**Hand-over note: robot car chassis for a teaching catalogue**

The customer sells kits to schools and college labs from a catalogue. They want a two-wheel-drive robot car chassis that steers by running its two driven wheels at different speeds and can turn on the spot. Students add their own controller, motor driver and battery. Volume is 5,000 a year. It is a middle-priced product, so cost counts on every piece, but it has to survive years of lessons.

What they need:

- Payload 6 kg, placed midway along the chassis but up to 45 mm to either side of its centre line.
- On 12 V, each driven wheel gives 0.10 N m continuously and 0.44 N m at a stall, and turns at about 370 rpm unloaded. The car reaches at least 1 m/s.
- Each driven wheel reports distance and direction, in steps of 0.5 mm or finer.
- The car fits a storage tray 230 mm square and 75 mm high, and weighs under 1 kg.
- The top is free for boards with M4 fixings on 60 x 60 mm and 67 x 79 mm patterns, the second either way round, and for a servo horn with eight holes on a 22 mm circle.
- Motor leads unplug, and reach a driver anywhere on top.
- The driven wheels swap with model-car wheels that have the common 12 mm hexagon and M4 centre screw.
- A school can later fit a second pair of driven wheels at the front.

It runs indoors on vinyl, wood and short carpet, with the hair and fluff found on classroom floors. Floors are not perfectly flat.

The maker has an ordinary light-engineering shop with machining, sheet metal, welding, painting and assembly. It buys from moulders, foundries, press shops, spring makers, wood and plastics fabricators, gear cutters and electronics assemblers.

# The design

## Wheel size from speed

At 370 rpm, 1 m/s needs a wheel of at least 52 mm. I take 65 mm: π × 0.065 × 371/60 = 1.26 m/s. At the rated torque the wheel slows to about 300 rpm, which is still 1.02 m/s. This size also leaves 17 mm of air under the motor brackets.

The rated 0.10 N m gives 0.10/0.0325 = 3.1 N a wheel, 6.2 N for two. With 6 kg on a 1 kg chassis, the weight is 69 N. If rolling drag is 3% of that, it takes 2.1 N.

## What holds up the front, and other choices

| Choice | Option | What decides | Result |
|---|---|---|---|
| Front support | One central swivel caster | Even as far forward as the deck can hold it, the support reaches 35 mm to one side of mid-deck at the worst swivel angle. Load and chassis together sit 6 × 45/7 = 39 mm out, so it tips | No |
| | Two swivel casters, 83 mm apart | Support reaches 53 mm at the worst swivel angle | Chosen |
| | Four driven wheels | Tyres scrub sideways in a spin, and there are two more motors to pay for | Later option |
| Deck | 3 mm acrylic | Over 20 times less stiff than aluminium | No |
| | 1.5 mm steel | 318 g before holes, and about 2.7 times less stiff than the aluminium | No |
| | 3 mm aluminium | 217 g before holes | Chosen |
| Distance sensing | Disc on the wheel | 0.5 mm in a 204 mm turn needs 102 periods, out in the fluff | No |
| | Magnet on the motor | The gearing multiplies its periods by 28 | Chosen |

## The load on one wheel

The drive axle is 66 mm behind the deck's middle and the swivels 68 mm ahead of it. The caster wheels trail by 19.5 mm, so their contacts move from 48.5 to 87.5 mm ahead as the car reverses.

- Driving ahead, the casters take 66/114.5 of 69 N, or 40 N.
- Reversing, the drive wheels take 87.5/153.5, or 39 N.

Four wheels on a stiff deck never share evenly, and the payload may stand to one side. I therefore size every wheel for 40 N alone.

## Deck and plan

The deck is 137 x 197 x 3 mm, with its top 61 mm up. Both gear motors lie in line under the rear, their encoder caps 12 mm apart. The tyres clear the deck by 4.5 mm. The casters' swing circles stay apart when both point inward.

The bracket holes repeat at the front for the second driven pair. Fixing holes are 4.3 mm.

## From 10,400 rpm to 370

The motor is a bought 12 V, 5 W brushed type. Its rated 0.65 A less 0.1 A idle, at 10.7 mN m an ampere, gives 5.9 mN m. Four spur stages, 24/10 × 24/12 × 24/12 × 35/12, make exactly 28:1. At 90% a stage, the wheel gets 5.9 × 28 × 0.656 = 108 mN m, before the output bush's drag. The same sum at the 3.2 A stall gives 0.6 N m, so the press fits in the train are sized for that and not for 0.44.

The three gear clusters run on fixed pins held in both end plates. The output shaft runs in one 10 mm bronze bush, and the wheel's middle is 23.3 mm outboard of the bush's middle.

- **Shaft:** at the 5 mm clip groove, 40 N × 16.85 mm / 12.3 mm³ = 55 MPa. The groove's notch makes that about 140 MPa at each turn, against some 250 MPa of endurance for C45.
- **Bush:** the wheel load puts 60 N/mm on its outer edge, or 10 MPa over 6 mm. At up to 0.12 m/s that is 1.2 MPa m/s, under the usual 1.8 for oil-filled bronze, but wear will start there.
- **Bracket:** 40 N × 22.5 mm / 20.1 mm³ = 45 MPa across the upper screw holes of the 2 mm leg.

A sideways push of 20 N at the floor adds 20 × 32.5 = 650 N mm at the shaft and about 990 N mm at the bracket. For that moment the stresses in both roughly double, to 110 MPa in the shaft and 94 MPa in the bracket, under yields of about 340 and 140 MPa. The bush's edge sees about 16 MPa.

## Counting distance

A ring magnet with 13 pole pairs sits on the motor's rear shaft. Two Hall latches stand one and a quarter periods apart, which gives direction. That makes 13 × 4 × 28 = 1,456 counts a turn, or 0.14 mm each.

## Wheels that swap, casters that swivel

A brass coupler turns the 6 mm shaft into the 12 mm hexagon. The ABS rim carries a rubber tyre over a foam ring.

Each caster swivels on two rows of eighteen 3 mm balls at 8.8 mm radius. Because the wheel trails outside that ring, 40 N at the floor puts 64 N on the upper balls and 24 N on the lower ones. The lower row and the kingpin are therefore needed even under load. Thread guards close the caster wheel's sides against hair.

## Pieces and processes

| Piece | Material | Process | What it asks of the shape |
|---|---|---|---|
| Deck | Aluminium 5052-H32 | Laser cut, tumbled, painted | Flat, one thickness |
| Motor bracket | Steel DC01, 2 mm | Progressive die | Drawn collars give 3.7 mm of M4 thread |
| Gearbox base, face | Aluminium A380 | Die cast, then machined | Draft; bores cut afterwards |
| Gearbox sleeve | Steel DC01, 0.6 mm | Strip rolled and welded | Plain ring |
| Motor pinion | Brass | Turned, hobbed | Straight teeth, open ends |
| Cluster pinion | Phosphor bronze | Turned, hobbed, seat ground | Seat below the tooth roots |
| Cluster wheel, output gear | Sintered steel | Sintered, hardened, bore ground | Straight through |
| Output shaft | Steel C45 | Turned, milled, ground | One flat |
| Coupler | Brass | Turned from hexagon bar | Hexagon as bought |
| Rim | ABS | Injection moulded with slides | Even walls, draft |
| Tyre, insert | Natural rubber, foam | Compression moulded; sawn | Tyre strips off its core |
| Encoder board, cap | FR4, TPE | Etched and placed; moulded | Soft cap grips the motor |
| Caster plate, fork, cup | Steel DC01 | Pressed, case hardened, zinc plated | Races formed in the sheet |
| Caster axle | Steel C10C | Cold headed | Tail riveted over |
| Caster hub, thread guard | PP | Injection moulded | Draft from one parting plane |
| Caster tread | TPE | Overmoulded | Keyed on the hub |

Bought parts are the motors, magnets, sockets, leads with their plugs and holders, bushes, pins, balls, rivets, standoffs, nuts, clips, washers and screws.

## Leads

Each motor has one 35 cm, six-wire lead with a plug at both ends. Contacts and wires carry 4.5 A, above the 3.2 A stall. A resettable fuse on the encoder board ends a held stall within seconds. The lead ships coiled under the deck in a clip that also parks the free plug. The student draws the plug up through a 7.5 x 21 mm window.

## Assembly and service

1. Press the pinion on the motor and screw the gearbox base to it. Add the clusters, the sleeve, and the face with its bush and shaft, and clamp them with three long screws.
2. Solder on the encoder board, press on the magnet, and fit the cap and lead.
3. Add bracket and coupler, then fix each drive under the deck with two M4 screws from above. Stick on the lead's clip and park the free plug in it.
4. Set each caster's kingpin, screw on its four standoffs, then add the wheel and rivet the axle. Pass the studs through the deck and fit the nuts.
5. Push on the wheels; one M4 screw holds each.

A wheel comes off with one screw, a drive with two and a caster with four nuts.

## Check against the brief

- **6 kg, 45 mm off centre:** stable at rest, with the weight 39 mm out and support to 53 mm, but not in quick turns. A spin with the tyres at 0.5 m/s, or 5.8 rad/s, throws the weight sideways at 1.3 m/s² and forward, where the support narrows, at 2.2 m/s²; that uses up the 14 mm to spare with the common centre only about 60 mm above the floor, level with the deck, and 6 kg can then land on a student's hand or foot. An instruction sheet, not in the model yet, must therefore set a limit for a loaded car: in any turn, neither driven tyre runs faster than 0.2 m/s, which is about 1,430 encoder counts a second, and each takes at least half a second to reach that speed or to stop from it. A spin is then held to 2.3 rad/s, a full turn in 2.7 s. Even with the common centre 150 mm above the floor, the throw uses up 6 mm of the 14 and the start or stop another 3 mm. On a straight run the sheet gives a loaded car at least a second to reach 1 m/s or to stop from it, since a hard stop in reverse can tip a tall load back over the drive axle. At the same height this shifts the weight 15 mm, of the 66 mm to the axle; forward, where the support narrows, it uses up 8 mm of the 14. The student's controller has to keep to these limits, as nothing in the car enforces them. So this hazard stays open: it needs the casters farther apart, on a plate wider than the deck that comes off for the second driven pair, or the customer's word on a lower load, which isn't in yet. Quick turns with a tall load are to be tested. Deck sag is estimated at 0.35 mm and 37 MPa; to be tested.
- **0.10 N m rated:** probably missed under load. The 0.108 leaves out the bush's drag: with 20 N on the wheel, its two ends press with 140 N in all, which at 3 mm radius and a friction of 0.05 takes 0.02 N m. The output needs ball bearings, or the motor more torque.
- **0.44 N m stall:** met, 0.6 by calculation, for the seconds that the fuse allows.
- **370 rpm and 1 m/s:** met, 371 rpm unloaded, and 1.02 m/s even at the rated torque.
- **0.5 mm steps:** met in steady travel, 0.14 mm. After a reversal, backlash in the four stages hides about 0.7 mm at the tread.
- **230 x 230 x 75 mm:** met, 196 x 203 x 66 mm with the casters swung forward.
- **Under 1 kg:** met on an estimate of 0.8 kg; to be weighed.
- **Board and servo patterns:** met once the coiled leads are drawn up, since they cross some of the holes underneath. The caster studs stand 5 mm above the deck, ahead of the board patterns.
- **Leads:** met; they unplug, and 35 cm reaches every corner once the lead is out of its clip.
- **12 mm hexagon, M4:** met; the coupler is 12 mm across flats and tapped M4.
- **Second driven pair:** met for the fixings, in place of the casters. There is no front window, so those leads run back to the rear ones.
- **Hair and fluff:** guards fitted on the caster wheels; to be tested. The drive shafts have none, and need one behind the coupler.
- **Cost:** not costed; to be priced at 5,000 a year before release.
- **Years of lessons:** not shown; wear of the output bush, gears and motor brushes has to be worked out, then run on test.
- **Short carpet:** not shown; the 3% drag is a guess, to be measured there.

Weak spots still open: the deck has no suspension, so on a bad floor one wheel goes light. Unless the deck is shown to twist enough to follow the floor, each caster needs a sprung mount of its own; one rocking mount for both would narrow the support too far. A single bush carries each drive wheel. The casters swing round, and nudge the car, at each reversal.

design.py (build123d, millimetres) builds the pieces and their assembly, and ends with product, the parts list, where each made piece names the folder of its shop programs. Its other words: bodies: what moves as one, the first standing still; joins: how the copies of a body hold; joints: a tree, each at 0 in the pose drawn; couples: gears, screws, belts and cables; rolls: how it runs on the floor; cables: drawn only; order: each copy with the way it comes from, and how far; show: about six seconds of the product at work; along: threaded on before the wire is fixed; carries: the load of its use; yearly: how many are made in a year; spec: the ratings, loads, sizes and flows of such a product; drives: what moves each axis; tools: tool points with their payload; tolerances: datums, sizes and fits that matter, by piece. Part 1 of 2:

FILE: design.py
"""Two-wheel-drive robot car chassis: a perforated deck, two encoder gear motors with wheels, two swivel casters."""
import functools
import math

from build123d import *


# ---- Layout: the casters are at the front (-y); the robot's left is +x
SIDES = {"left": 1, "right": -1}
DECK_W, DECK_L, DECK_T, DECK_TOP = 137, 197, 3, 61
WHEEL_D, WHEEL_W, TRACK, AXLE_Y = 65, 25, 171, 66
AXLE_Z = WHEEL_D / 2
FACE_X = 62  # gearbox face
SHAFT_DROP = 3.5  # output shaft below the gearbox's axis
CASTER_X, CASTER_Y = 41.5, -68
CASTER_PITCH = (41.5, 32)

# ---- Deck: every hole and slot at x > 0 has its twin at -x
DECK_REAR_R, DECK_FRONT_R = 8, 13
DECK_HOLE_D, SLOT_W = 4.3, 3.6
MOUNT_X, MOUNT_PITCH = 43.5, 22
SPARE_MOUNT_XS = (37.5, 56.5)
BOARD_PATTERNS = ((60, 60), (67, 79), (79, 67))
SINGLE_HOLES = ((61.5, 92), (47.5, 42.5), (47.5, 15), (63.5, -29), (26, -71), (60.5, -90))
SERVO_Y, SERVO_CIRCLE_D, SERVO_HOLES = -70.5, 22, 8
CENTRE_Y, CENTRE_D = -4, 13
RAY_FROM, RAY_TO = 16, 30
CROSS_SLOT_YS, CROSS_SLOT_L = (40.5, 91), 28
SIDE_SLOT = ((55, -28), (55, -0.5))
SHORT_SLOTS = (((60, -39.5), (60, -35.5)), ((60, 36.5), (60, 33.5)), ((60, 33.5), (63.5, 30)), ((MOUNT_X, MOUNT_PITCH / 2 - AXLE_Y), (47.5, -51)))
WINDOW_X, WINDOW_W, WINDOW_L, WINDOW_R = 9, 7.5, 21, 1

# ---- Metric threads: pitch, tapping drill, clearance hole (ISO 273 medium)
PITCH = {2.5: 0.45, 3: 0.5, 4: 0.7}
TAP_DRILL = {2.5: 2.05, 3: 2.5, 4: 3.3}
CLEARANCE = {2.5: 2.9, 3: 3.4, 4: 4.5}
KEY = {2.5: 1.5, 3: 2, 4: 2.5}  # hexagon sockets of ISO 7380
M25, M3, M4 = 2.5, 3, 4

# ---- Motor bracket
BRACKET_T, BRACKET_W, BRACKET_BEND_R = 2, 37, 1
BRACKET_FOOT, BRACKET_LEG, BRACKET_FOOT_R, BRACKET_LEG_R = 28, 41, 3, 12
BRACKET_BOSS_HOLE_D, COLLAR_H = 12.2, 1.7
BRACKET_AXIS = DECK_TOP - DECK_T - AXLE_Z - SHAFT_DROP
BRACKET_TAPS = [(s * MOUNT_PITCH / 2, FACE_X + BRACKET_T - MOUNT_X) for s in (-1, 1)]

# ---- Gear train, 28:1 in four greased spur stages
MODULE, PRESSURE_ANGLE, SHIFT, BACKLASH = 0.5, 20, 0.3, 0.05
PINION_TEETH, BIG_TEETH, SMALL_TEETH, OUTPUT_TEETH = 10, 24, 12, 35
STAGES = ((PINION_TEETH, BIG_TEETH), (SMALL_TEETH, BIG_TEETH), (SMALL_TEETH, BIG_TEETH), (SMALL_TEETH, OUTPUT_TEETH))
RATIO = math.prod(wheel / pinion for pinion, wheel in STAGES)
GEAR_L, BIG_W, GEAR_FLOAT = 6, 2.5, 0.2
GEAR_BORE = 2.57  # it closes by 0.015 when the wheel is pressed on, and then runs with 0.05 of play
BIG_BORE, BIG_SEAT_D = 4.5, 4.53  # both ground
GEAR_ZS = (4.2, 7.4, 10.8)  # gears that pass over each other stay apart at the ends of their float
BASE_BOSS_ZS, FACE_BOSS_ZS = [z - GEAR_FLOAT for z in GEAR_ZS], [z + GEAR_L + GEAR_FLOAT for z in GEAR_ZS]
PINION_Z, PINION_W, PINION_BORE = 2.9, 3.6, 2.28
OUTPUT_Z, OUTPUT_W, OUTPUT_BORE = 14.1, 3, 5
PIN_D, PIN_L, PIN_PRESS_D, PIN_SLIP_D = 2.5, 20, 2.48, 2.55  # ISO 2338, pressed into the base and backed by the motor's face, free in the gearbox face


def polar(radius, angle):
    return radius * math.cos(math.radians(angle)), radius * math.sin(math.radians(angle))


def bearing(a, b):
    return math.degrees(math.atan2(b[1] - a[1], b[0] - a[0]))


def gear_centres():
    """Motor shaft, three pins and output shaft, each at its stage's centre distance from the one before."""
    first, second, third, last = (MODULE * (pinion + wheel) / 2 for pinion, wheel in STAGES)
    height, out = math.sqrt(first**2 - (second / 2) ** 2), (0, -SHAFT_DROP)
    reach = math.dist(out, (second / 2, height))
    swing = math.degrees(math.acos((reach**2 + last**2 - third**2) / (2 * reach * last)))
    x, y = polar(last, bearing(out, (second / 2, height)) - swing)
    return [(0, 0), (-second / 2, height), (second / 2, height), (x, y - SHAFT_DROP), out]


def gear_angles():
    """How each gear is turned so that its teeth stand in the gaps of the one before."""
    angles = [0]
    for a, b, (pinion, wheel) in zip(CENTRES, CENTRES[1:], STAGES):
        angles.append(bearing(a, b) + 180 + 180 / wheel - (angles[-1] - bearing(a, b)) * pinion / wheel)
    return angles


CENTRES = gear_centres()
PINS, OUTPUT_AT, GEAR_ANGLES = CENTRES[1:4], CENTRES[4], gear_angles()

# ---- Gearbox (37 mm type); z runs from the motor's face toward the wheel
BOX_D, BOX_L, BASE_H, FACE_RIM = 37, 22, 7, 3
BASE_FLOOR, BASE_BORE, SPIGOT_D, SPIGOT_H = 3, 32.6, 35.7, 1
OUTSIDE_DRAFT, INSIDE_DRAFT, CAST_R = 2, 4.5, 0.8
BASE_BOSS_D, FACE_BOSS_D, LUG_D = 4.3, 4, 4.4
CASE_SCREWS = [polar(15, 90 + 125 * k) for k in (0, 1, -1)]  # clear of the gears
CASE_SCREW_L, CASE_HEAD_D, CASE_SINK_D = 20, 5.6, 5.8  # ISO 10642, its head just below the face; the three clamp the sleeve between face and base
FACE_TAPS = [polar(31 / 2, 60 * k) for k in range(6)]  # six M3 on a 31 circle
BRACKET_SCREWS = [FACE_TAPS[k] for k in (1, 2, 4, 5)]
BOSS_D, BOSS_H, BOSS_RELIEF, BOSS_RELIEF_W = 12, 6, 0.6, 1.6
BUSH_BORE, BUSH_D, BUSH_L, BUSH_OVERSIZE = 6, 9, 10, 0.02  # ISO 2795 sintered bush, r6 outside, in an H7 seat
BUSH_LIP, BUSH_LIP_BORE = 0.8, 7  # the shoulder that the bush is pressed up to
BUSH_Z = BOX_L + BOSS_H - BUSH_LIP - BUSH_L
SLEEVE_T, SLEEVE_L = 0.6, BOX_L - FACE_RIM - BASE_H
LUG_TOP, FACE_INNER = BASE_H + SPIGOT_H, BOX_L - FACE_RIM - SPIGOT_H
LEAD_IN = 0.3

# ---- Output shaft (6 mm D shaft)
SHAFT_D, SEAT_D, SHAFT_END = 5.96, 5.025, 42
FLAT_AT, FLAT_L = 2.5, 11
WASHER_D, WASHER_T, WASHER_Z = 12, 0.5, BOX_L + BOSS_H + 0.15  # DIN 988, between the boss and the E-clip
CLIP_Z, CLIP_GROOVE_D, CLIP_GROOVE_W = WASHER_Z + WASHER_T, 5, 0.75  # DIN 6799 5

# ---- Motor; z runs from its face along the shaft, the encoder's socket is on +x
CAN_D, CAN_L, CAN_R = 35, 23, 1.2
BELL_D, BELL_L, BELL_RECESS_D, BELL_RECESS = 32.6, 2.5, 30, 2
PILOT_D, PILOT_H, MOTOR_SHAFT_D = 7, 2.5, 2.3  # one bearing boss centres the gearbox, the other the encoder board
MOTOR_SCREWS, MOTOR_TAP_L = [(0, s * 9.5) for s in (-1, 1)], 4.5
MOTOR_SCREW_SEAT, MOTOR_SCREW_RECESS_D = 2.2, 5
TABS, TAB_W, TAB_T, TAB_L = [(-4, s * 12) for s in (-1, 1)], 2, 0.4, 2.8  # off the centre line, so the board goes on one way only
ARMATURE_D, ARMATURE_FROM, ARMATURE_TO, COMMUTATOR_D, MOTOR_GAP = 24, -16, -5, 6, 0.5

# ---- Encoder; z runs from the motor's end bell away from the wheel
BOARD_D, BOARD_T, BOARD_HOLE_D, TAB_SLOT = 31.4, 1.6, PILOT_D + 0.1, (2.6, 0.8)
MAGNET_D, MAGNET_T, MAGNET_Z, POLE_PAIRS = 20, 2.5, 4, 13  # pressed on against a 0.5 feeler on the socket, with the rotor held toward the encoder
SENSOR_R, SENSOR_SPREAD = 8.5, 1.25 * 360 / POLE_PAIRS  # one and a quarter periods apart, for quadrature
WAYS, WAY_PITCH, SOCKET_X = 6, 2, 8.4  # Molex Pico-Lock 2.0, surface mounted
WAY_YS = [(k - (WAYS - 1) / 2) * WAY_PITCH for k in range(WAYS)]
SOCKET_W, SOCKET_H, SOCKET_BACK, SOCKET_MOUTH, SOCKET_EARS, SOCKET_WALL = 16, 2, 3.4, 2.2, 2, 0.25
PLUG_W, PLUG_T, PLUG_NOSE, PLUG_NOSE_W, PLUG_GRIP, PLUG_TIGHT, KEY_W = 15, 1.9, 4.2, 12.4, 6, 0.06, 2
CAP_WALL, CAP_FLOOR, CAP_CROWN_D, CAP_H, CAP_GRIP, CAP_NOTCH_W, CAP_NOTCH_Z = 1.2, 4.2, 24.4, 8.5, 0.7, 17, 1.2

# ---- Leads: 35 cm of six wires, coiled flat under the deck in a clip that also holds the free plug
WIRE_D, BUNDLE_W, BUNDLE_H = 1.3, 3, 2  # 22 AWG; wires across and high in the bundle
RUN_XS, COIL_FRONT_Y, COIL_REAR_Y = (10.5, 35.5, 14.5, 25), -32.5, 41  # the coil's four runs, from the motor to the free plug
RISE_YS = (42, 4)  # where the lead climbs from the motor to the deck
HOLDER_X, HOLDER_Y, HOLDER_W, HOLDER_L, HOLDER_T, HOLDER_GRIP, HOLDER_SQUEEZE = 7.3, -4, 35, 12, 1, 10, 0.3

# ---- Coupler: 6 mm bore to the 12 mm hexagon of model-car wheels
HEX_AF, COUPLER_L, COUPLER_D, COUPLER_HEX_L, COUPLER_BORE = 12, 18, 11.9, 7, 6
SET_SCREW_Z, SET_SCREW_L, COUPLER_CHAMFER = 5, 3, 0.5
SET_SCREWS = {0: FLAT_AT, 90: SHAFT_D / 2}  # angle: where the tip bears; one on the flat, one a quarter turn on

# ---- Drive wheel; z runs outward from its middle plane
FLANGE_D, FLANGE_T, BARREL_BORE = 52, 1.3, 46.6
BARREL_D, BEAD_W, RIDGE_D, RIDGE_W, RIM_ROOT_R = 49.8, 2.5, 51.6, 1.2, 0.4
SPOKES, SPOKE_W, SPOKE_SPREAD, SPOKE_TIP, SPOKE_KNEE, SPOKE_TIP_R, SPOKE_KNEE_R = 5, 2, 8, 3.4, 11, 2, 6
SPOKE_TOP, SPOKE_DISH = 12, 2.8
HUB_D, HUB_Z, HUB_WEB, SOCKET_AF, SOCKET_DEPTH = 17.4, 4, 3, 12.15, 5.5
MOULD_DRAFT = 1
TYRE_CROWN, TYRE_SHOULDER_R = 0.4, 2.5
TYRE_WALL, TYRE_STRETCH, BEAD_SQUEEZE, INSERT_BORE = 2.5, 0.2, 0.5, 48  # each bead is wedged in its groove
GROOVE_PITCH, GROOVE_W, GROOVE_DEPTH = 3.2, 1, 0.8
SIPE_PAIRS, SIPE_W, SIPE_DEPTH = 15, 0.8, 1.1
LONG_SIPE = ((4.6, 5.2), (7, -1), (11, -3.6))  # across, round
SHORT_SIPE = ((7.4, -1.8), (9.2, -3.2), (11.2, -2.8))
COUPLER_Z = TRACK / 2 + HUB_Z - COUPLER_L - (FACE_X - BOX_L)
COUPLER_DEPTH = SHAFT_END - COUPLER_Z
INSERT_W = WHEEL_W - 2 * (FLANGE_T + BEAD_W + RIDGE_W)

# ---- Caster; z runs up from the top of its plate, the wheel trails toward -y
STANDOFF_AF, STANDOFF_L, STUD_L, STANDOFF_TAP_L = 6, 5, 8, 4
CASTER_H = DECK_TOP - DECK_T - STANDOFF_L
TOP_PLATE, TOP_PLATE_R, TOP_PLATE_T = (52, 42), 3, 1.5
CASTER_HOLES = [(i * CASTER_PITCH[0] / 2, j * CASTER_PITCH[1] / 2) for i in (-1, 1) for j in (-1, 1)]
ROLLER_D, ROLLER_W, ROLLER_EDGE_R, ROLLER_CROWN, TRAIL = 34.5, 17.5, 2.5, 0.3, 19.5
ROLLER_Z = ROLLER_D / 2 - CASTER_H
FORK_T, FORK_W, CROWN_D, CROWN_Z, CROWN_EDGE_R, WAIST_R = 1.2, 25, 34, -8.5, 2, 4
DROOP_Y, DROOP_ANGLE, DROOP_R = -16.5, 15, 10
LIP_Y, LIP_Z, LIP_R, LIP_ANGLE = -27, -13, 45, 65  # the crown's nose is round in plan, and turned down to this edge
LEG_END_R, LEG_LEAN, LEG_RAKE, SKIRT_H, SKIRT_R = 7.5, 8, 53, 5.5, 6
BALL_D, BALLS, RACE_R, UPPER_BALL_Z, BALL_PLAY = 3, 18, 8.8, -5.8, 0.02  # greased
SWIVEL_PLAY = 0.1  # over the lower balls, so that pressed races don't bind once the kingpin is set
LOWER_BALL_Z = UPPER_BALL_Z - BALL_D - FORK_T - 2 * BALL_PLAY - SWIVEL_PLAY
GROOVE_R = BALL_D / 2 + BALL_PLAY
RIDGE_R, RIDGE_FOOT_R, RACE_WALL_ANGLE = 1.9, 0.7, 80
RIDGE_TOP = -3.9  # 2.1 from the plate's cone, and 2.3 with all play taken up, so the balls are captive
DISH_Z, DISH_ANGLE, DISH_R, CUP_ANGLE, CUP_RIM, CUP_R = -6.7, 45, 1.5, 60, 0.5, 2
KINGPIN_D, KINGPIN_HOLE_D, CROWN_HOLE_D = 4, 4.1, 13.6
AXLE_HEAD_D, AXLE_HEAD_H, AXLE_HEAD_RIM = 12, 1.9, 0.7
AXLE_D, AXLE_TAIL_D, AXLE_SET_D, AXLE_SET_H, AXLE_HOLE_PLAY = 5.85, 4.6, 8, 1.5, 0.15
CORE_D, CORE_RIM_T, CORE_W = 25, 1.7, 17.5
CORE_WEB, CORE_ROOT_R, CORE_TUBE_D, CORE_TUBE_L, CORE_SHOULDER_D = 2, 0.6, 12, 21, 13.2
CORE_SEAT_D, CORE_SEAT_L, CORE_BORE, CORE_KEY_H, CORE_KEY_W = 8.9, 3, 8, 0.8, 2
GUARD_D, GUARD_Z, GUARD_T, GUARD_EDGE_R = 20.4, 7.5, 1.2, 0.5
GUARD_BORE, GUARD_COLLAR_D, GUARD_H = 12.25, 14.5, 3.5
CASTER_BUSH_L, CASTER_BUSH_Z = 6, 5  # ISO 2795 sintered bush, captive between its shoulder and the fork's leg

BOTTOM = (Align.CENTER, Align.CENTER, Align.MIN)
TOP = (Align.CENTER, Align.CENTER, Align.MAX)
FLIP = Rot(180, 0, 0)


def tan(angle):
    return math.tan(math.radians(angle))


def rounded_path(corners, close=False):
    """A line through corners (u, v) or (u, v, radius)."""
    points, edges = [Vector(c[0], c[1]) for c in corners], []
    spans = []
    for k, (corner, p) in enumerate(zip(corners, points)):
        if len(corner) == 2:
            spans.append((p, p))
            continue
        back, on = (points[k - 1] - p).normalized(), (points[(k + 1) % len(points)] - p).normalized()
        half = math.radians(back.get_angle(on)) / 2
        spans.append((p + back * (corner[2] / math.tan(half)), p + on * (corner[2] / math.tan(half))))
        edges.append(Edge.make_three_point_arc(spans[-1][0], p + (back + on).normalized() * corner[2] * (1 / math.sin(half) - 1), spans[-1][1]))
    for (_, a), (b, _) in zip(spans, spans[1:] + spans[:1] * close):
        if (b - a).length > 1e-6:
            edges.append(Edge.make_line(a, b))
    return Wire.combine(edges)[0]


def outline(corners):
    """The face inside corners (u, v) or (u, v, radius)."""
    face = Face(rounded_path(corners, close=True))
    return face if face.normal_at().Z > 0 else -face


def turned(corners, mode=Mode.ADD, at=(0, 0)):
    """Revolves the section through corners (r, z) or (r, z, radius) about an upright axis."""
    return revolve(Pos(*at) * (Plane.XZ * outline(corners)), Axis((*at, 0), (0, 0, 1)), mode=mode)


def underside(corners, thickness):
    """The other face of a sheet whose top runs outward through corners."""
    points, other = [Vector(c[0], c[1]) for c in corners], []
    ways = [(b - a).normalized() for a, b in zip(points, points[1:])]
    for corner, p, a, b in zip(corners, points, ways[:1] + ways, ways + ways[-1:]):
        q = p + Vector(a.Y + b.Y, -a.X - b.X) * (thickness / (1 + a.dot(b)))
        other.append((q.X, q.Y, *(r + math.copysign(thickness, a.cross(b).Z) for r in corner[2:])))
    return other


def both_sides(corners):
    """A half section (r, z) closed by its mirror image in z = 0."""
    return list(corners) + [(c[0], -c[1], *c[2:]) for c in reversed(corners) if c[1]]


def twins(points):
    return [(s * x, y) for x, y in points for s in (-1, 1)]


# ---------------------------------------------------------------- deck and bracket
MOUNT_YS = [AXLE_Y + s * MOUNT_PITCH / 2 for s in (-1, 1)]
DECK_HOLES = twins([
    *SINGLE_HOLES,
    *[(MOUNT_X, y) for y in (*MOUNT_YS, -MOUNT_YS[1])],
    *[(x, s * y) for x in SPARE_MOUNT_XS for y in MOUNT_YS for s in (-1, 1)],
    *[(w / 2, s * l / 2) for w, l in BOARD_PATTERNS for s in (-1, 1)],
    *[(CASTER_X + x, CASTER_Y + y) for x, y in CASTER_HOLES],
]) + [(x, SERVO_Y + y) for x, y in (polar(SERVO_CIRCLE_D / 2, 360 * k / SERVO_HOLES) for k in range(SERVO_HOLES))]


def deck_sketch():
    with BuildSketch() as deck:
        Rectangle(DECK_W, DECK_L)
        fillet(deck.vertices().group_by(Axis.Y)[0], DECK_FRONT_R)
        fillet(deck.vertices().group_by(Axis.Y)[-1], DECK_REAR_R)
        with Locations(*DECK_HOLES):
            Circle(DECK_HOLE_D / 2, mode=Mode.SUBTRACT)
        with Locations((0, CENTRE_Y)):
            Circle(CENTRE_D / 2, mode=Mode.SUBTRACT)
            with PolarLocations((RAY_FROM + RAY_TO) / 2, 4, 45):
                SlotCenterToCenter(RAY_TO - RAY_FROM, SLOT_W, mode=Mode.SUBTRACT)
        with Locations(*[(0, y) for y in CROSS_SLOT_YS]):
            SlotCenterToCenter(CROSS_SLOT_L, SLOT_W, mode=Mode.SUBTRACT)
        for slots, width in (([SIDE_SLOT], SLOT_W), (SHORT_SLOTS, DECK_HOLE_D)):
            for start, end in slots:
                for a, b in zip(twins([start]), twins([end])):
                    with Locations(((a[0] + b[0]) / 2, (a[1] + b[1]) / 2)):
                        SlotCenterToCenter(math.dist(a, b), width, rotation=bearing(a, b), mode=Mode.SUBTRACT)
        with Locations(*twins([(WINDOW_X, AXLE_Y)])):
            RectangleRounded(WINDOW_W, WINDOW_L, WINDOW_R, mode=Mode.SUBTRACT)
    return deck.sketch


def make_deck():
    with BuildPart() as deck:
        extrude(deck_sketch(), DECK_T)
    return deck.part


def make_motor_bracket():
    """Drawn as it is bent: the foot lies on z = 0 and the leg stands on y = 0."""
    t, half = BRACKET_T, BRACKET_W / 2
    with BuildPart() as bracket:
        with BuildSketch(Plane.YZ):
            add(outline([(0, 0, BRACKET_BEND_R + t), (BRACKET_FOOT, 0), (BRACKET_FOOT, t), (t, t, BRACKET_BEND_R), (t, BRACKET_LEG), (0, BRACKET_LEG)]))
        extrude(amount=half, both=True)
        fillet(bracket.edges().filter_by(Axis.Z).group_by(Axis.Y)[-1], BRACKET_FOOT_R)
        fillet(bracket.edges().filter_by(Axis.Y).group_by(Axis.Z)[-1], BRACKET_LEG_R)
        with BuildSketch(Plane.XZ):
            with Locations((0, BRACKET_AXIS + SHAFT_DROP)):
                Circle(BRACKET_BOSS_HOLE_D / 2)
            with Locations(*[(x, BRACKET_AXIS - y) for x, y in BRACKET_SCREWS]):
                Circle(CLEARANCE[M3] / 2)
        extrude(amount=-t, mode=Mode.SUBTRACT)
        with Locations(*BRACKET_TAPS):  # drawn collars, tapped M4
            Cylinder((M4 + t) / 2, t + COLLAR_H, align=BOTTOM)
            Hole(M4 / 2)
    return bracket.part


# ---------------------------------------------------------------- gearbox
def tip_radius(teeth, shift):
    return MODULE * (teeth / 2 + 1 + shift)


@functools.cache
def gear_face(teeth, shift):
    """Involute spur teeth, the first on +x."""
    pitch = MODULE * teeth / 2
    base, tip, root = pitch * math.cos(math.radians(PRESSURE_ANGLE)), tip_radius(teeth, shift), pitch - MODULE * (1.25 - shift)
    involute = lambda r: math.degrees(math.sqrt(max(r / base, 1) ** 2 - 1) - math.acos(min(base / r, 1)))
    thickness = MODULE * (math.pi / 2 + 2 * shift * tan(PRESSURE_ANGLE)) - BACKLASH
    half = lambda r: math.degrees(thickness / 2 / pitch) + involute(pitch) - involute(r)
    foot = max(base, root)
    flank, edges = (foot, foot + 0.4 * (tip - foot), tip), []
    for k in range(teeth):
        at = 360 * k / teeth
        for s in (-1, 1):
            edges.append(Edge.make_three_point_arc(*[polar(r, at + s * half(r)) for r in flank]))
            if root < base:
                edges.append(Edge.make_line(polar(root, at + s * half(base)), polar(base, at + s * half(base))))
        edges.append(Edge.make_three_point_arc(*[polar(tip, at + s * half(tip)) for s in (-1, 0, 1)]))
        edges.append(Edge.make_three_point_arc(polar(root, at + half(foot)), polar(root, at + 180 / teeth), polar(root, at + 360 / teeth - half(foot))))
    face = Face(Wire.combine(edges)[0])
    return face if face.normal_at().Z > 0 else -face


def make_pinion():
    with BuildPart() as pinion:
        extrude(gear_face(PINION_TEETH, SHIFT), PINION_W)
        with Locations(FLIP):
            led_in_hole(PINION_BORE)
    return pinion.part


def make_cluster_pinion():
    """It runs on its pin as a plain bearing, and carries its wheel on a pressed seat."""
    seat = BIG_SEAT_D / 2
    with BuildPart() as pinion:
        turned([(0, 0), (seat - LEAD_IN, 0), (seat, LEAD_IN), (seat, BIG_W), (0, BIG_W)])
        with BuildSketch(Plane.XY.offset(BIG_W)):
            add(gear_face(SMALL_TEETH, SHIFT))
        extrude(amount=GEAR_L - BIG_W)
        Hole(GEAR_BORE / 2)
    return pinion.part


def make_cluster_wheel():
    with BuildPart() as wheel:
        extrude(gear_face(BIG_TEETH, -SHIFT), BIG_W)
        Hole(BIG_BORE / 2)
    return wheel.part


def make_output_gear():
    with BuildPart() as gear:
        extrude(gear_face(OUTPUT_TEETH, -SHIFT), OUTPUT_W)
        Hole(OUTPUT_BORE / 2)
    return gear.part


def make_output_shaft():
    r, seat, groove, shoulder, c = SHAFT_D / 2, SEAT_D / 2, CLIP_GROOVE_D / 2, OUTPUT_Z + OUTPUT_W, LEAD_IN
    with BuildPart() as shaft:
        turned([(0, OUTPUT_Z), (seat - c, OUTPUT_Z), (seat, OUTPUT_Z + c), (seat, shoulder), (r, shoulder), (r, CLIP_Z), (groove, CLIP_Z),
                (groove, CLIP_Z + CLIP_GROOVE_W), (r, CLIP_Z + CLIP_GROOVE_W), (r, SHAFT_END - c), (r - c, SHAFT_END), (0, SHAFT_END)])
        with Locations((FLAT_AT, 0, SHAFT_END)):
            Box(SHAFT_D, SHAFT_D, FLAT_L, align=(Align.MIN, Align.CENTER, Align.MAX), mode=Mode.SUBTRACT)
    return shaft.part


def led_in_hole(diameter, depth=None):
    CounterSinkHole(diameter / 2, diameter / 2 + LEAD_IN, depth, counter_sink_angle=90)


def cast_boss(at, diameter, root, top, root_r=CAST_R):
    """A drafted boss that rises (or hangs) from the wall at z = root."""
    way, foot = math.copysign(1, top - root), diameter / 2 + abs(top - root) * tan(OUTSIDE_DRAFT)
    turned([(0, top), (diameter / 2, top), (foot, root, root_r), (foot + root_r, root), (foot + root_r, root - way), (0, root - way)], at=at)


@functools.cache
def base_casting():
    r, bore, spigot = BOX_D / 2, BASE_BORE / 2, SPIGOT_D / 2
    with BuildPart() as base:
        turned([(0, 0), (r - BASE_H * tan(OUTSIDE_DRAFT), 0, 0.5), (r, BASE_H), (spigot, BASE_H), (spigot, LUG_TOP - LEAD_IN), (spigot - LEAD_IN, LUG_TOP),
                (bore, LUG_TOP), (bore - (LUG_TOP - BASE_FLOOR) * tan(INSIDE_DRAFT), BASE_FLOOR, CAST_R), (0, BASE_FLOOR)])
        for at, z in zip(PINS, BASE_BOSS_ZS):  # each gear's thrust boss
            cast_boss(at, BASE_BOSS_D, BASE_FLOOR, z)
        with BuildSketch(Plane.XY.offset(BASE_FLOOR)):
            with Locations(*CASE_SCREWS):
                Circle(LUG_D / 2 + (LUG_TOP - BASE_FLOOR) * tan(OUTSIDE_DRAFT))
        extrude(amount=LUG_TOP - BASE_FLOOR, taper=OUTSIDE_DRAFT)
    return base.part


def make_gearbox_base():
    with BuildPart() as base:
        add(base_casting())
        Hole(PILOT_D / 2)
        with Locations(*[(*at, z) for at, z in zip(PINS, BASE_BOSS_ZS)]):
            led_in_hole(PIN_PRESS_D)
        with Locations(*[(*at, LUG_TOP) for at in CASE_SCREWS]):
            led_in_hole(M25)
        with Locations(*[(x, y, LUG_TOP) for x, y in MOTOR_SCREWS]):
            CounterBoreHole(CLEARANCE[M25] / 2, MOTOR_SCREW_RECESS_D / 2, LUG_TOP - MOTOR_SCREW_SEAT)
    return base.part


@functools.cache
def face_casting():
    r, spigot, rim, boss, relief = BOX_D / 2, SPIGOT_D / 2, BOX_L - FACE_RIM, BOSS_D / 2, BOX_L - BOSS_RELIEF
    with BuildPart() as face:
        turned([(0, FACE_INNER), (spigot - LEAD_IN, FACE_INNER), (spigot, FACE_INNER + LEAD_IN), (spigot, rim), (r, rim), (r - FACE_RIM * tan(OUTSIDE_DRAFT), BOX_L, 0.5), (0, BOX_L)])
        turned([(0, BOX_L), (boss + BOSS_RELIEF_W + BOSS_RELIEF, BOX_L), (boss + BOSS_RELIEF_W, relief, BOSS_RELIEF), (0, relief)], Mode.SUBTRACT, OUTPUT_AT)
        turned([(0, rim), (boss + 2 * BOSS_RELIEF, rim), (boss + 2 * BOSS_RELIEF, relief), (boss, relief, BOSS_RELIEF), (boss - BOSS_H * tan(OUTSIDE_DRAFT), BOX_L + BOSS_H, LEAD_IN), (0, BOX_L + BOSS_H)], at=OUTPUT_AT)
        for at, z in zip(PINS, FACE_BOSS_ZS):
            cast_boss(at, FACE_BOSS_D, FACE_INNER, z)
    return face.part


def make_gearbox_face():
    with BuildPart() as face:
        add(face_casting())
        with Locations(Pos(*OUTPUT_AT, FACE_INNER) * FLIP):
            led_in_hole(BUSH_D, BUSH_Z + BUSH_L - FACE_INNER)
            Hole(BUSH_LIP_BORE / 2)
        with Locations(*[Pos(*at, z) * FLIP for at, z in zip(PINS, FACE_BOSS_ZS)]):
            led_in_hole(PIN_SLIP_D)
        with Locations(*[(x, y, BOX_L) for x, y in FACE_TAPS]):
            Hole(M3 / 2)
        with Locations(*[(x, y, BOX_L) for x, y in CASE_SCREWS]):
            CounterSinkHole(CLEARANCE[M25] / 2, CASE_SINK_D / 2, counter_sink_angle=90)
    return face.part


def make_gearbox_sleeve():
    """A closed ring, rolled from strip and butt welded."""
    with BuildPart() as sleeve:
        with BuildSketch():
            Circle(BOX_D / 2)
            Circle(BOX_D / 2 - SLEEVE_T, mode=Mode.SUBTRACT)
        extrude(amount=SLEEVE_L)
    return sleeve.part


def make_coupler():
    r, c, round_l, corner = COUPLER_D / 2, COUPLER_CHAMFER, COUPLER_L - COUPLER_HEX_L, HEX_AF / math.sqrt(3)
    with BuildPart() as coupler:
        with BuildSketch():
            RegularPolygon(corner, 6)
        extrude(amount=COUPLER_L)
        turned([(COUPLER_BORE / 2 + LEAD_IN, 0), (r - c, 0), (r, c), (r, round_l), (HEX_AF, round_l), (HEX_AF, COUPLER_L - (HEX_AF - r) * tan(30)), (r, COUPLER_L),
                (M4 / 2, COUPLER_L), (M4 / 2, COUPLER_DEPTH), (COUPLER_BORE / 2, COUPLER_DEPTH), (COUPLER_BORE / 2, LEAD_IN)], Mode.INTERSECT)
        with Locations(*[Rot(0, 0, angle) * Pos(0, 0, SET_SCREW_Z) * Rot(0, 90, 0) for angle in SET_SCREWS]):
            Cylinder(M3 / 2, HEX_AF, align=BOTTOM, mode=Mode.SUBTRACT)
    return coupler.part


# ---------------------------------------------------------------- encoder
def make_encoder_board():
    with BuildPart() as board:
        with BuildSketch():
            Circle(BOARD_D / 2)
            Circle(BOARD_HOLE_D / 2, mode=Mode.SUBTRACT)
            with Locations(*TABS):
                SlotOverall(*TAB_SLOT, mode=Mode.SUBTRACT)
        extrude(amount=BOARD_T)
    return board.part


def cap_room():
    """The inside of the cap, from its mouth up."""
    bore, crown, roof = (BELL_D - CAP_GRIP) / 2, CAP_CROWN_D / 2 - CAP_WALL, CAP_H - CAP_WALL
    return [(bore + LEAD_IN, -BELL_L), (bore, LEAD_IN - BELL_L), (bore, 0), (bore - CAP_FLOOR * tan(MOULD_DRAFT), CAP_FLOOR, 0.4), (crown, CAP_FLOOR, 0.6),
            (crown - (roof - CAP_FLOOR) * tan(MOULD_DRAFT), roof, 0.4), (0, roof)]


def make_encoder_cap():
    """A soft cap, stretched over the motor's end bell."""
    r, crown, shoulder = CAN_D / 2, CAP_CROWN_D / 2, CAP_FLOOR + CAP_WALL
    with BuildPart() as cap:
        turned([(0, CAP_H), (crown - (CAP_H - shoulder) * tan(MOULD_DRAFT), CAP_H, CAP_WALL), (crown, shoulder, 0.4),
                (r - (shoulder + BELL_L) * tan(MOULD_DRAFT), shoulder, CAP_WALL), (r, -BELL_L), *cap_room()])
        with BuildSketch(Plane.XY.offset(CAP_NOTCH_Z)):  # the plug's notch
            with Locations((crown + 0.8, 0)):
                Rectangle(CAN_D / 2, CAP_NOTCH_W, align=(Align.MIN, Align.CENTER))
        extrude(amount=CAP_H, taper=-3 * MOULD_DRAFT, mode=Mode.SUBTRACT)
    return cap.part


# ---------------------------------------------------------------- drive wheel
BEAD_Z = WHEEL_W / 2 - FLANGE_T


def barrel_bore(z):
    return BARREL_BORE / 2 + abs(z - HUB_Z) * tan(MOULD_DRAFT)


def spoke_face(width):
    """One split spoke along +x: a U that opens toward the barrel."""
    end, half = BARREL_BORE / 2 + 0.6, SPOKE_SPREAD / 2
    middle = [(end, half), (SPOKE_KNEE, half, SPOKE_KNEE_R), (SPOKE_TIP, 0, SPOKE_TIP_R), (SPOKE_KNEE, -half, SPOKE_KNEE_R), (end, -half)]
    return outline(underside(middle, width / 2) + underside(middle[::-1], width / 2))


def make_rim():
    edge, barrel, flange, ridge, inner = WHEEL_W / 2, BARREL_D / 2, FLANGE_D / 2, RIDGE_D / 2, BEAD_Z - BEAD_W
    hub, seat, mouth = HUB_D / 2, HUB_Z + HUB_WEB, HUB_Z - SOCKET_DEPTH
    with BuildPart() as rim:
        for k in range(SPOKES):
            loft([Location((0, 0, z), (0, 0, 360 * k / SPOKES)) * spoke_face(SPOKE_W - 2 * (z - HUB_Z) * tan(MOULD_DRAFT)) for z in (HUB_Z, edge)], ruled=True)
        turned([(0, SPOKE_TOP - SPOKE_DISH), (SPOKE_TIP, SPOKE_TOP - SPOKE_DISH), (BARREL_BORE / 2, SPOKE_TOP), (flange, SPOKE_TOP), (flange, WHEEL_W), (0, WHEEL_W)], Mode.SUBTRACT)
        beads = both_sides([(flange, edge, 0.4), (flange, BEAD_Z), (barrel, BEAD_Z, RIM_ROOT_R), (barrel, inner, RIM_ROOT_R), (ridge, inner),
                            (ridge, inner - RIDGE_W), (barrel, inner - RIDGE_W, RIM_ROOT_R)])
        turned([(barrel_bore(-edge), -edge), (barrel_bore(HUB_Z), HUB_Z), (barrel_bore(edge), edge, 0.4), *beads])
        turned([(0, mouth), (hub - SOCKET_DEPTH * tan(MOULD_DRAFT), mouth), (hub, HUB_Z), (hub - HUB_WEB * tan(MOULD_DRAFT), seat), (0, seat)])
        with BuildSketch(Plane.XY.offset(HUB_Z)):  # 12 mm hexagon of model-car wheels
            RegularPolygon(SOCKET_AF / 2, 6, major_radius=False)
        extrude(amount=-SOCKET_DEPTH, taper=-MOULD_DRAFT / 2, mode=Mode.SUBTRACT)
        turned([(0, mouth), (SOCKET_AF / 2 + 0.6, mouth), (SOCKET_AF / 2 - 0.4, mouth + 1), (0, mouth + 1)], Mode.SUBTRACT)
        Hole(CLEARANCE[M4] / 2)
    return rim.part


def tyre_room():
    """Half of the tyre's inside, from the middle to the bead's toe."""
    tread, wall, toe = WHEEL_D / 2 - TYRE_WALL, WHEEL_W / 2 - TYRE_WALL, BEAD_Z - BEAD_W - BEAD_SQUEEZE
    return [(tread, wall, 1.5), (FLANGE_D / 2 + 1.6, wall, 1), (FLANGE_D / 2 + 0.3, toe, 1), ((BARREL_D - TYRE_STRETCH) / 2, toe)]


def make_tyre():
    r, edge, bead, lip = WHEEL_D / 2, WHEEL_W / 2, (BARREL_D - TYRE_STRETCH) / 2, FLANGE_D / 2 + 0.1
    with BuildPart() as tyre:
        turned([*both_sides(tyre_room()[::-1]), *both_sides([(bead, -BEAD_Z), (lip, -BEAD_Z), (lip, -edge, 0.5), (r - TYRE_CROWN, -edge, TYRE_SHOULDER_R), (r, -LONG_SIPE[0][0])])])
        for z in (-GROOVE_PITCH, 0, GROOVE_PITCH):
            with Locations((0, 0, z)):
                Torus(r - GROOVE_DEPTH + GROOVE_W / 2, GROOVE_W / 2, mode=Mode.SUBTRACT)
            turned([(r - GROOVE_DEPTH + GROOVE_W / 2, z - GROOVE_W / 2), (r + 1, z - GROOVE_W / 2), (r + 1, z + GROOVE_W / 2), (r - GROOVE_DEPTH + GROOVE_W / 2, z + GROOVE_W / 2)], Mode.SUBTRACT)
        sipes = []
        for start, sipe in enumerate((LONG_SIPE, SHORT_SIPE)):
            with BuildSketch(mode=Mode.PRIVATE) as pair:
                for s in (-1, 1):
                    SlotArc(Edge.make_three_point_arc(*[(along, s * across) for across, along in sipe]), SIPE_W)
            for k in range(start, 2 * SIPE_PAIRS, 2):
                sipes += [Rot(0, 0, 180 * k / SIPE_PAIRS) * (Plane.YZ.offset(r - SIPE_DEPTH) * face) for face in pair.faces()]
        extrude(sipes, 2 * SIPE_DEPTH, both=False, mode=Mode.SUBTRACT)
    return tyre.part


def make_tyre_insert():
    with BuildPart() as insert:
        Cylinder(WHEEL_D / 2 - TYRE_WALL, INSERT_W)
        Hole(INSERT_BORE / 2)
    return insert.part


# ---------------------------------------------------------------- caster
def dish_section(reach):
    """Top face of the caster plate: a dish whose cone is the upper balls' inner race."""
    contact = RACE_R - (GROOVE_R + TOP_PLATE_T) / math.sin(math.radians(DISH_ANGLE))
    radius = lambda z: contact + (z - UPPER_BALL_Z) / tan(DISH_ANGLE)
    floor = DISH_Z + TOP_PLATE_T
    return [(0, floor), (radius(floor), floor, DISH_R), (radius(0), 0, DISH_R + TOP_PLATE_T), (reach, 0)]


def make_caster_plate():
    top = dish_section(max(TOP_PLATE))
    with BuildPart() as plate:
        turned(top + underside(top, TOP_PLATE_T)[::-1])
        with BuildSketch():
            RectangleRounded(*TOP_PLATE, TOP_PLATE_R)
        extrude(amount=CROWN_Z, mode=Mode.INTERSECT)
        Hole(KINGPIN_HOLE_D / 2)
        with Locations(*CASTER_HOLES):
            Hole(CLEARANCE[M4] / 2)
    return plate.part


def race_section():
    """Top face of the fork's crown: floor, ball groove, ridge, and down to the shoulder."""
    floor, wall = UPPER_BALL_Z - GROOVE_R, RACE_WALL_ANGLE
    out, down = polar(GROOVE_R + RIDGE_R, 90 - wall)
    centre = RACE_R + out + (RIDGE_TOP - RIDGE_R - UPPER_BALL_Z + down) / tan(wall)
    return [(0, floor), (RACE_R + GROOVE_R * tan(wall / 2), floor, GROOVE_R), (centre - RIDGE_R * tan(wall / 2), RIDGE_TOP, RIDGE_R), (centre + RIDGE_R, RIDGE_TOP, RIDGE_R),
            (centre + RIDGE_R, CROWN_Z, RIDGE_FOOT_R), (centre + RIDGE_R + RIDGE_FOOT_R, CROWN_Z)]


@functools.cache
def fork_form(inset):
    """The solid that the fork's outside (inset 0) or its inside (inset FORK_T) wraps."""
    race = underside(race_section(), inset)
    droop = underside([(DROOP_Y - CROWN_D, CROWN_Z - CROWN_D * tan(DROOP_ANGLE)), (DROOP_Y, CROWN_Z, DROOP_R), (CROWN_D, CROWN_Z)], inset)
    lip = [(LIP_R - inset / math.sin(math.radians(LIP_ANGLE)) + (LIP_Z - z) / tan(LIP_ANGLE), z) for z in (0, -CASTER_H)]
    with BuildPart() as form:
        with BuildSketch() as plan:
            Circle(CROWN_D / 2 - inset)
            Rectangle(FORK_W - 2 * inset, 2 * TRAIL, align=(Align.CENTER, Align.MAX))
            fillet(plan.vertices().filter_by(lambda v: -TRAIL < v.Y < -1), WAIST_R + inset)
        extrude(amount=-CASTER_H)
        with BuildSketch(Plane.YZ):  # the crown droops over the wheel
            add(outline([*droop, (CROWN_D, 0), (droop[0][0], 0)]))
        extrude(amount=CROWN_D, both=True, mode=Mode.SUBTRACT)
        turned([*lip, (lip[-1][0], 0)], Mode.SUBTRACT, (0, LIP_Y + LIP_R))
        fillet(form.edges().filter_by(lambda e: e.bounding_box().min.Z > -CASTER_H + 1 and e.center().Y > -1.9 * TRAIL), CROWN_EDGE_R - inset)
        turned([*race, (race[-1][0], race[-1][1] - 0.5), (0, race[-1][1] - 0.5)])
    return form.part


def leg_front(z):
    """y of the legs' front edge."""
    return -TRAIL - LEG_END_R / math.cos(math.radians(LEG_LEAN)) + (z - ROLLER_Z) * tan(LEG_LEAN)


def leg_back(z):
    """y of the legs' raked rear edge."""
    return -TRAIL + LEG_END_R / math.sin(math.radians(LEG_RAKE)) + (z - ROLLER_Z) / tan(LEG_RAKE)


SKIRT_Z = CROWN_Z - SKIRT_H


def make_caster_fork():
    tip = ROLLER_Z - (leg_back(ROLLER_Z) - leg_front(ROLLER_Z)) / (1 / tan(LEG_RAKE) - tan(LEG_LEAN))
    with BuildPart() as fork:
        with BuildSketch(Plane.YZ):  # the outline of lip, legs and skirt
            add(outline([(-CROWN_D, 0), (-CROWN_D, LIP_Z), (leg_front(LIP_Z), LIP_Z), (leg_front(tip), tip, LEG_END_R), (leg_back(SKIRT_Z), SKIRT_Z, SKIRT_R), (CROWN_D, SKIRT_Z), (CROWN_D, 0)]))
        extrude(amount=CROWN_D, both=True)
        add(fork_form(0), mode=Mode.INTERSECT)
        add(fork_form(FORK_T), mode=Mode.SUBTRACT)
        Hole(CROWN_HOLE_D / 2)
        for way, d in ((-1, AXLE_D), (1, AXLE_TAIL_D)):
            with BuildSketch(Plane.YZ):
                with Locations((-TRAIL, ROLLER_Z)):
                    Circle((d + AXLE_HOLE_PLAY) / 2)
            extrude(amount=way * FORK_W, mode=Mode.SUBTRACT)
    return fork.part


def cup_section(rim=CUP_RIM):
    """Top face of the retaining cup: the seat under the plate, then the lower balls' groove and its rim."""
    floor = LOWER_BALL_Z - GROOVE_R
    inner, outer = RACE_R - GROOVE_R * tan(CUP_ANGLE / 2), RACE_R + GROOVE_R
    return [(0, DISH_Z), (inner - (DISH_Z - floor) / tan(CUP_ANGLE), DISH_Z, CUP_R), (inner, floor, GROOVE_R), (outer, floor, GROOVE_R), (outer, LOWER_BALL_Z + rim)]


def make_retaining_cup():
    top = cup_section()
    with BuildPart() as cup:
        turned(top + underside(top, FORK_T)[::-1])
        Hole(KINGPIN_HOLE_D / 2)
    return cup.part


def axle_section():
    """Head, shank and shoulder of the caster's axle, which lies along z with its head at the top."""
    leg, shoulder = FORK_W / 2, FORK_T - FORK_W / 2
    return [(0, leg + AXLE_HEAD_H), (AXLE_HEAD_D / 4, leg + AXLE_HEAD_H, AXLE_HEAD_D), (AXLE_HEAD_D / 2, leg + AXLE_HEAD_RIM, 0.4), (AXLE_HEAD_D / 2, leg),
            (AXLE_D / 2, leg), (AXLE_D / 2, shoulder), (AXLE_TAIL_D / 2, shoulder)]


def make_caster_axle():
    leg = FORK_W / 2
    with BuildPart() as axle:
        turned([*axle_section(), (AXLE_TAIL_D / 2, -leg), (AXLE_SET_D / 2, -leg), (AXLE_SET_D / 2, -leg - AXLE_SET_H, 1), (0, -leg - AXLE_SET_H)])
    return axle.part


def core_outside():
    """Half of the hub's rim where the tread grips it, from the key to the side."""
    r, edge = CORE_D / 2, CORE_W / 2
    return [(r + CORE_KEY_H, CORE_KEY_W / 2), (r + edge * tan(MOULD_DRAFT), CORE_KEY_W / 2, CORE_KEY_H / 2), (r, edge)]


def make_caster_hub():
    edge, web, end, tube, inner = CORE_W / 2, CORE_WEB / 2, CORE_TUBE_L / 2, CORE_TUBE_D / 2, CORE_D / 2 - CORE_RIM_T
    seat, land, shoulder, bore = CORE_SEAT_D / 2, CASTER_BUSH_Z + CORE_SEAT_L, CORE_SHOULDER_D / 2, CORE_BORE / 2
    mouth, draft = seat + (end - LEAD_IN - land) * tan(MOULD_DRAFT), tan(MOULD_DRAFT)
    with BuildPart() as hub:
        turned(both_sides([*core_outside(), (inner, edge), (inner - edge * draft, web, CORE_ROOT_R), (shoulder + GUARD_Z * draft, web, CORE_ROOT_R), (shoulder, GUARD_Z), (tube, GUARD_Z, LEAD_IN),
                           (tube, end - LEAD_IN), (tube - LEAD_IN, end), (mouth + LEAD_IN, end), (mouth, end - LEAD_IN), (seat, land), (seat, CASTER_BUSH_Z),
                           (bore, CASTER_BUSH_Z), (bore - CASTER_BUSH_Z * draft, 0)]))
    return hub.part


def make_thread_guard():
    """A cap that closes the hub's side: its collar floats on the tube, captive between the shoulder and the fork's leg."""
    r, bore, collar = GUARD_D / 2, GUARD_BORE / 2, GUARD_COLLAR_D / 2
    with BuildPart() as guard:
        turned([(bore, LEAD_IN), (bore + LEAD_IN, 0), (r, 0), (r, GUARD_T, GUARD_EDGE_R), (collar, GUARD_T, GUARD_EDGE_R), (collar - GUARD_H * tan(MOULD_DRAFT), GUARD_H),
                (bore + LEAD_IN, GUARD_H), (bore, GUARD_H - LEAD_IN)])
    return guard.part


def tread_outside():
    r, edge = ROLLER_D / 2, ROLLER_W / 2
    return [(r - ROLLER_CROWN, edge, ROLLER_EDGE_R), (r, 0), (r - ROLLER_CROWN, -edge, ROLLER_EDGE_R)]


def make_caster_tread():
    with BuildPart() as tread:
        turned([*both_sides(core_outside()[::-1])[::-1], *tread_outside()])
    return tread.part


# ---------------------------------------------------------------- bought parts
def make_motor():
    """Can with its magnets, end bell and two solder tabs."""
    r, bell, pilot, bore, back = CAN_D / 2, BELL_D / 2, PILOT_D / 2 - 0.01, MOTOR_SHAFT_D / 2 + 0.015, -CAN_L - BELL_L
    room, front, rear = ARMATURE_D / 2 + MOTOR_GAP, -MOTOR_TAP_L - 0.2, 2 - CAN_L
    with BuildPart() as motor:
        turned([(bore, PILOT_H), (pilot, PILOT_H, LEAD_IN), (pilot, 0), (r, 0, CAN_R), (r, -CAN_L), (bell, -CAN_L), (bell, back), (BELL_RECESS_D / 2, back),
                (BELL_RECESS_D / 2, back + BELL_RECESS), (pilot, back + BELL_RECESS), (pilot, back - BOARD_T, LEAD_IN), (bore, back - BOARD_T), (bore, rear), (room, rear), (room, front), (bore, front)])
        with Locations(*MOTOR_SCREWS):
            Cylinder(M25 / 2, MOTOR_TAP_L, align=TOP, mode=Mode.SUBTRACT)
        with Locations(*[(x, y, back + BELL_RECESS) for x, y in TABS]):
            Box(TAB_W, TAB_T, BELL_RECESS + TAB_L, align=TOP)
    return motor.part


def make_rotor():
    """Shaft, wound armature and commutator."""
    shaft, nose, tail, rear = MOTOR_SHAFT_D / 2, PINION_Z + PINION_W, -CAN_L - BELL_L - MAGNET_Z - MAGNET_T, 2.1 - CAN_L
    with BuildPart() as rotor:
        turned([(0, nose), (shaft, nose, 0.2), (shaft, ARMATURE_TO), (ARMATURE_D / 2, ARMATURE_TO, 1), (ARMATURE_D / 2, ARMATURE_FROM, 1), (COMMUTATOR_D / 2, ARMATURE_FROM),
                (COMMUTATOR_D / 2, rear), (shaft, rear), (shaft, tail, 0.2), (0, tail)])
    return rotor.part


def ring(outside, bore, length):
    with BuildPart() as part:
        Cylinder(outside / 2, length, align=BOTTOM)
        Hole(bore / 2)
    return part.part


def make_socket():
    """Molex 205338-0006: it stands on z = 0 and opens toward +x, with a keyway in its roof."""
    ahead = (Align.MIN, Align.CENTER, Align.MIN)
    with BuildPart() as socket:
        with Locations((-SOCKET_BACK, 0, 0)):
            Box(SOCKET_BACK + SOCKET_MOUTH + SOCKET_EARS, SOCKET_W, SOCKET_H, align=ahead)
        with Locations((SOCKET_MOUTH, 0, 0)):
            Box(SOCKET_EARS, PLUG_NOSE_W, SOCKET_H, align=ahead, mode=Mode.SUBTRACT)
        with Locations((SOCKET_MOUTH - PLUG_NOSE, 0, SOCKET_WALL)):
            Box(PLUG_NOSE, PLUG_NOSE_W, SOCKET_H - 2 * SOCKET_WALL, align=ahead, mode=Mode.SUBTRACT)
            Box(PLUG_NOSE, KEY_W, SOCKET_H, align=ahead, mode=Mode.SUBTRACT)
    return socket.part


def make_plug():
    """Molex 205341-0206: its nose points to -x, its key is on +z, way 1 is on -y, and the wires leave at x = PLUG_GRIP."""
    ahead = (Align.MIN, Align.CENTER, Align.CENTER)
    with BuildPart() as plug:
        Box(PLUG_NOSE, PLUG_NOSE_W + PLUG_TIGHT, SOCKET_H - 2 * SOCKET_WALL, align=(Align.MAX, Align.CENTER, Align.CENTER))
        chamfer(plug.edges().filter_by(Axis.Z).group_by(Axis.X)[0], LEAD_IN)
        Box(PLUG_NOSE, KEY_W, PLUG_T / 2, align=(Align.MAX, Align.CENTER, Align.MIN))
        Box(PLUG_GRIP, PLUG_NOSE_W, PLUG_T, align=ahead)
        with Locations((SOCKET_EARS + LEAD_IN, 0, 0)):  # the side latches
            Box(PLUG_GRIP - SOCKET_EARS - LEAD_IN, PLUG_W, PLUG_T, align=ahead)
    return plug.part

def make_lead_holder():
    """A flat-cable clip that hangs from z = 0: its finger, rooted at x = 0, lies on the coil's runs, its wave presses on the plug, and its tip flares to take the wires."""
    t, middle, half = HOLDER_T, RUN_XS[-1] - HOLDER_X, HOLDER_GRIP / 2
    runs, wave = -t - BUNDLE_H * WIRE_D, HOLDER_SQUEEZE - t - PLUG_T
    finger = [(t, runs), (middle - half - 2, runs), (middle - half, wave), (middle + half, wave), (middle + half + 2, runs), (HOLDER_W - 4.5, runs), (HOLDER_W - 3, -2 * t), (HOLDER_W, runs)]
    with BuildPart() as holder:
        with BuildSketch(Plane.XZ):
            add(outline([(0, 0), (HOLDER_W, 0), (HOLDER_W, -t), (t, -t), *finger, *underside(finger, t)[:0:-1], (0, runs - t, t)]))
        extrude(amount=HOLDER_L / 2, both=True)
    return holder.part


def shank(d, length, start=0):
    turned([(0, start), (d / 2, start), (d / 2, 0.12 * d - length), (0.38 * d, -length), (0, -length)])


def key_socket(across_flats, top, depth):
    with BuildSketch(Plane.XY.offset(top), mode=Mode.PRIVATE) as section:
        RegularPolygon(across_flats / 2, 6, major_radius=False)
    extrude(section.sketch, -depth, mode=Mode.SUBTRACT)


def make_standoff():
    with BuildPart() as standoff:
        with BuildSketch():
            RegularPolygon(STANDOFF_AF / 2, 6, major_radius=False)
        extrude(amount=STANDOFF_L)
        turned([(0, STANDOFF_L), (M4 / 2, STANDOFF_L), (M4 / 2, STANDOFF_L + STUD_L, 0.8), (0, STANDOFF_L + STUD_L)])
        Cylinder(M4 / 2, STANDOFF_TAP_L, align=BOTTOM, mode=Mode.SUBTRACT)
    return standoff.part


def make_nut():
    """ISO 4032 M4."""
    with BuildPart() as nut:
        with BuildSketch():
            RegularPolygon(3.5, 6, major_radius=False)
        extrude(amount=3.2)
        turned([(2, 0), (3.4, 0), (4.2, 0.45), (4.2, 2.75), (3.4, 3.2), (2, 3.2)], Mode.INTERSECT)
    return nut.part


def button_screw(d, length):
    """ISO 7380."""
    with BuildPart() as screw:
        turned([(0, 0), (0.95 * d, 0), (0.95 * d, 0.08 * d), (0.72 * d, 0.42 * d, 0.9 * d), (0.4 * d, 0.55 * d), (0, 0.55 * d)])
        shank(d, length)
        key_socket(KEY[d], 0.55 * d, d / 3)
    return screw.part


def countersunk_screw(length):
    """ISO 10642 M2.5."""
    with BuildPart() as screw:
        turned([(0, 0), (CASE_HEAD_D / 2, 0), (0, -CASE_HEAD_D / 2)])
        shank(M25, length)
        key_socket(1.5, 0, 1.1)
    return screw.part


def set_screw(length):
    """ISO 4026 M3."""
    with BuildPart() as screw:
        shank(M3, length)
        key_socket(1.5, 0, 1.2)
    return screw.part


def make_pin():
    with BuildPart() as pin:
        Cylinder(PIN_D / 2, PIN_L, align=BOTTOM)
        chamfer(pin.edges().filter_by(GeomType.CIRCLE), PIN_D / 10)
    return pin.part


def make_clip():
    """DIN 6799 5, open toward +x."""
    with BuildPart() as clip:
        with BuildSketch():
            Circle(5.5)
            Circle(CLIP_GROOVE_D / 2, mode=Mode.SUBTRACT)
            Polygon((0, -2.05), (2, -2.05), (6, -3.2), (6, 3.2), (2, 2.05), (0, 2.05), align=None, mode=Mode.SUBTRACT)
        extrude(amount=0.7)
    return clip.part


def make_kingpin():
    """Solid rivet, as set."""
    r, head, high, grip = KINGPIN_D / 2, 0.875 * KINGPIN_D, 0.6 * KINGPIN_D, TOP_PLATE_T + FORK_T
    with BuildPart() as rivet:
        turned([(0, high), (head, high, high), (head, 0), (r, 0), (r, -grip), (head, -grip), (head, -grip - high, high), (0, -grip - high)])
    return rivet.part


def make_ball():
    with BuildPart() as ball:
        Sphere(BALL_D / 2)
    return ball.part


# ---------------------------------------------------------------- places
MOTOR_Z = AXLE_Z + SHAFT_DROP
BOXES = [Plane((s * (FACE_X - BOX_L), AXLE_Y, MOTOR_Z), x_dir=(0, s, 0), z_dir=(s, 0, 0)).location for s in SIDES.values()]
MOTORS = [box * Rot(0, 0, 90 + 90 * s) for box, s in zip(BOXES, SIDES.values())]  # both sockets face the front
ENCODERS = [motor * Pos(0, 0, -CAN_L - BELL_L) * FLIP for motor in MOTORS]
SOCKETS = [encoder * Pos(SOCKET_X, 0, BOARD_T) for encoder in ENCODERS]
MOTOR_PLUGS = [socket * Pos(SOCKET_MOUTH, 0, SOCKET_H / 2) for socket in SOCKETS]
HOLDERS = [Pos(s * HOLDER_X, HOLDER_Y, DECK_TOP - DECK_T) * Rot(0, 0, 90 - 90 * s) for s in SIDES.values()]
FREE_PLUGS = [Pos(s * RUN_XS[-1], HOLDER_Y, DECK_TOP - DECK_T - HOLDER_T - PLUG_T / 2) * Rot(0, 0, -90) for s in SIDES.values()]
SHAFTS = [box * Pos(*OUTPUT_AT) * Rot(0, 0, 90) for box in BOXES]
CLUSTERS = [box * Pos(*at, z) * Rot(0, 0, turn) for box in BOXES for at, z, turn in zip(PINS, GEAR_ZS, GEAR_ANGLES[1:])]
COUPLERS = [shaft * Pos(0, 0, COUPLER_Z) for shaft in SHAFTS]
WHEELS = [coupler * Pos(0, 0, COUPLER_L - HUB_Z) for coupler in COUPLERS]
BRACKETS = [Plane((s * (FACE_X + BRACKET_T), AXLE_Y, DECK_TOP - DECK_T), x_dir=(0, -s, 0), z_dir=(0, 0, -1)).location for s in SIDES.values()]
CASTERS = [Pos(s * CASTER_X, CASTER_Y, CASTER_H) for s in SIDES.values()]
ROLLERS = [caster * Pos(0, -TRAIL, ROLLER_Z) * Rot(0, -90, 0) for caster in CASTERS]
POSTS = [caster * Pos(x, y) for caster in CASTERS for x, y in CASTER_HOLES]
BALL_RING = [polar(RACE_R, 360 * k / BALLS) for k in range(BALLS)]

if __name__ == "__main__":
    bracket, base, face, sleeve = make_motor_bracket(), make_gearbox_base(), make_gearbox_face(), make_gearbox_sleeve()
    pinion, cluster_pinion, cluster_wheel, output_gear, output_shaft = make_pinion(), make_cluster_pinion(), make_cluster_wheel(), make_output_gear(), make_output_shaft()
    board, cap, coupler, rim, tyre, insert = make_encoder_board(), make_encoder_cap(), make_coupler(), make_rim(), make_tyre(), make_tyre_insert()
    caster_plate, fork, cup, axle, hub, tread = make_caster_plate(), make_caster_fork(), make_retaining_cup(), make_caster_axle(), make_caster_hub(), make_caster_tread()
    guard, motor, rotor, socket, plug, pin, clip = make_thread_guard(), make_motor(), make_rotor(), make_socket(), make_plug(), make_pin(), make_clip()
    standoff, nut, kingpin, ball, holder, washer = make_standoff(), make_nut(), make_kingpin(), make_ball(), make_lead_holder(), ring(WASHER_D, BUSH_BORE, WASHER_T)
    bush, caster_bush, magnet = ring(BUSH_D + BUSH_OVERSIZE, BUSH_BORE, BUSH_L), ring(BUSH_D, BUSH_BORE, CASTER_BUSH_L), ring(MAGNET_D, PINION_BORE, MAGNET_T)
    deck_screw, face_screw, caster_screw, wheel_screw = button_screw(M4, 8), button_screw(M3, 5), button_screw(M4, 5), button_screw(M4, 10)
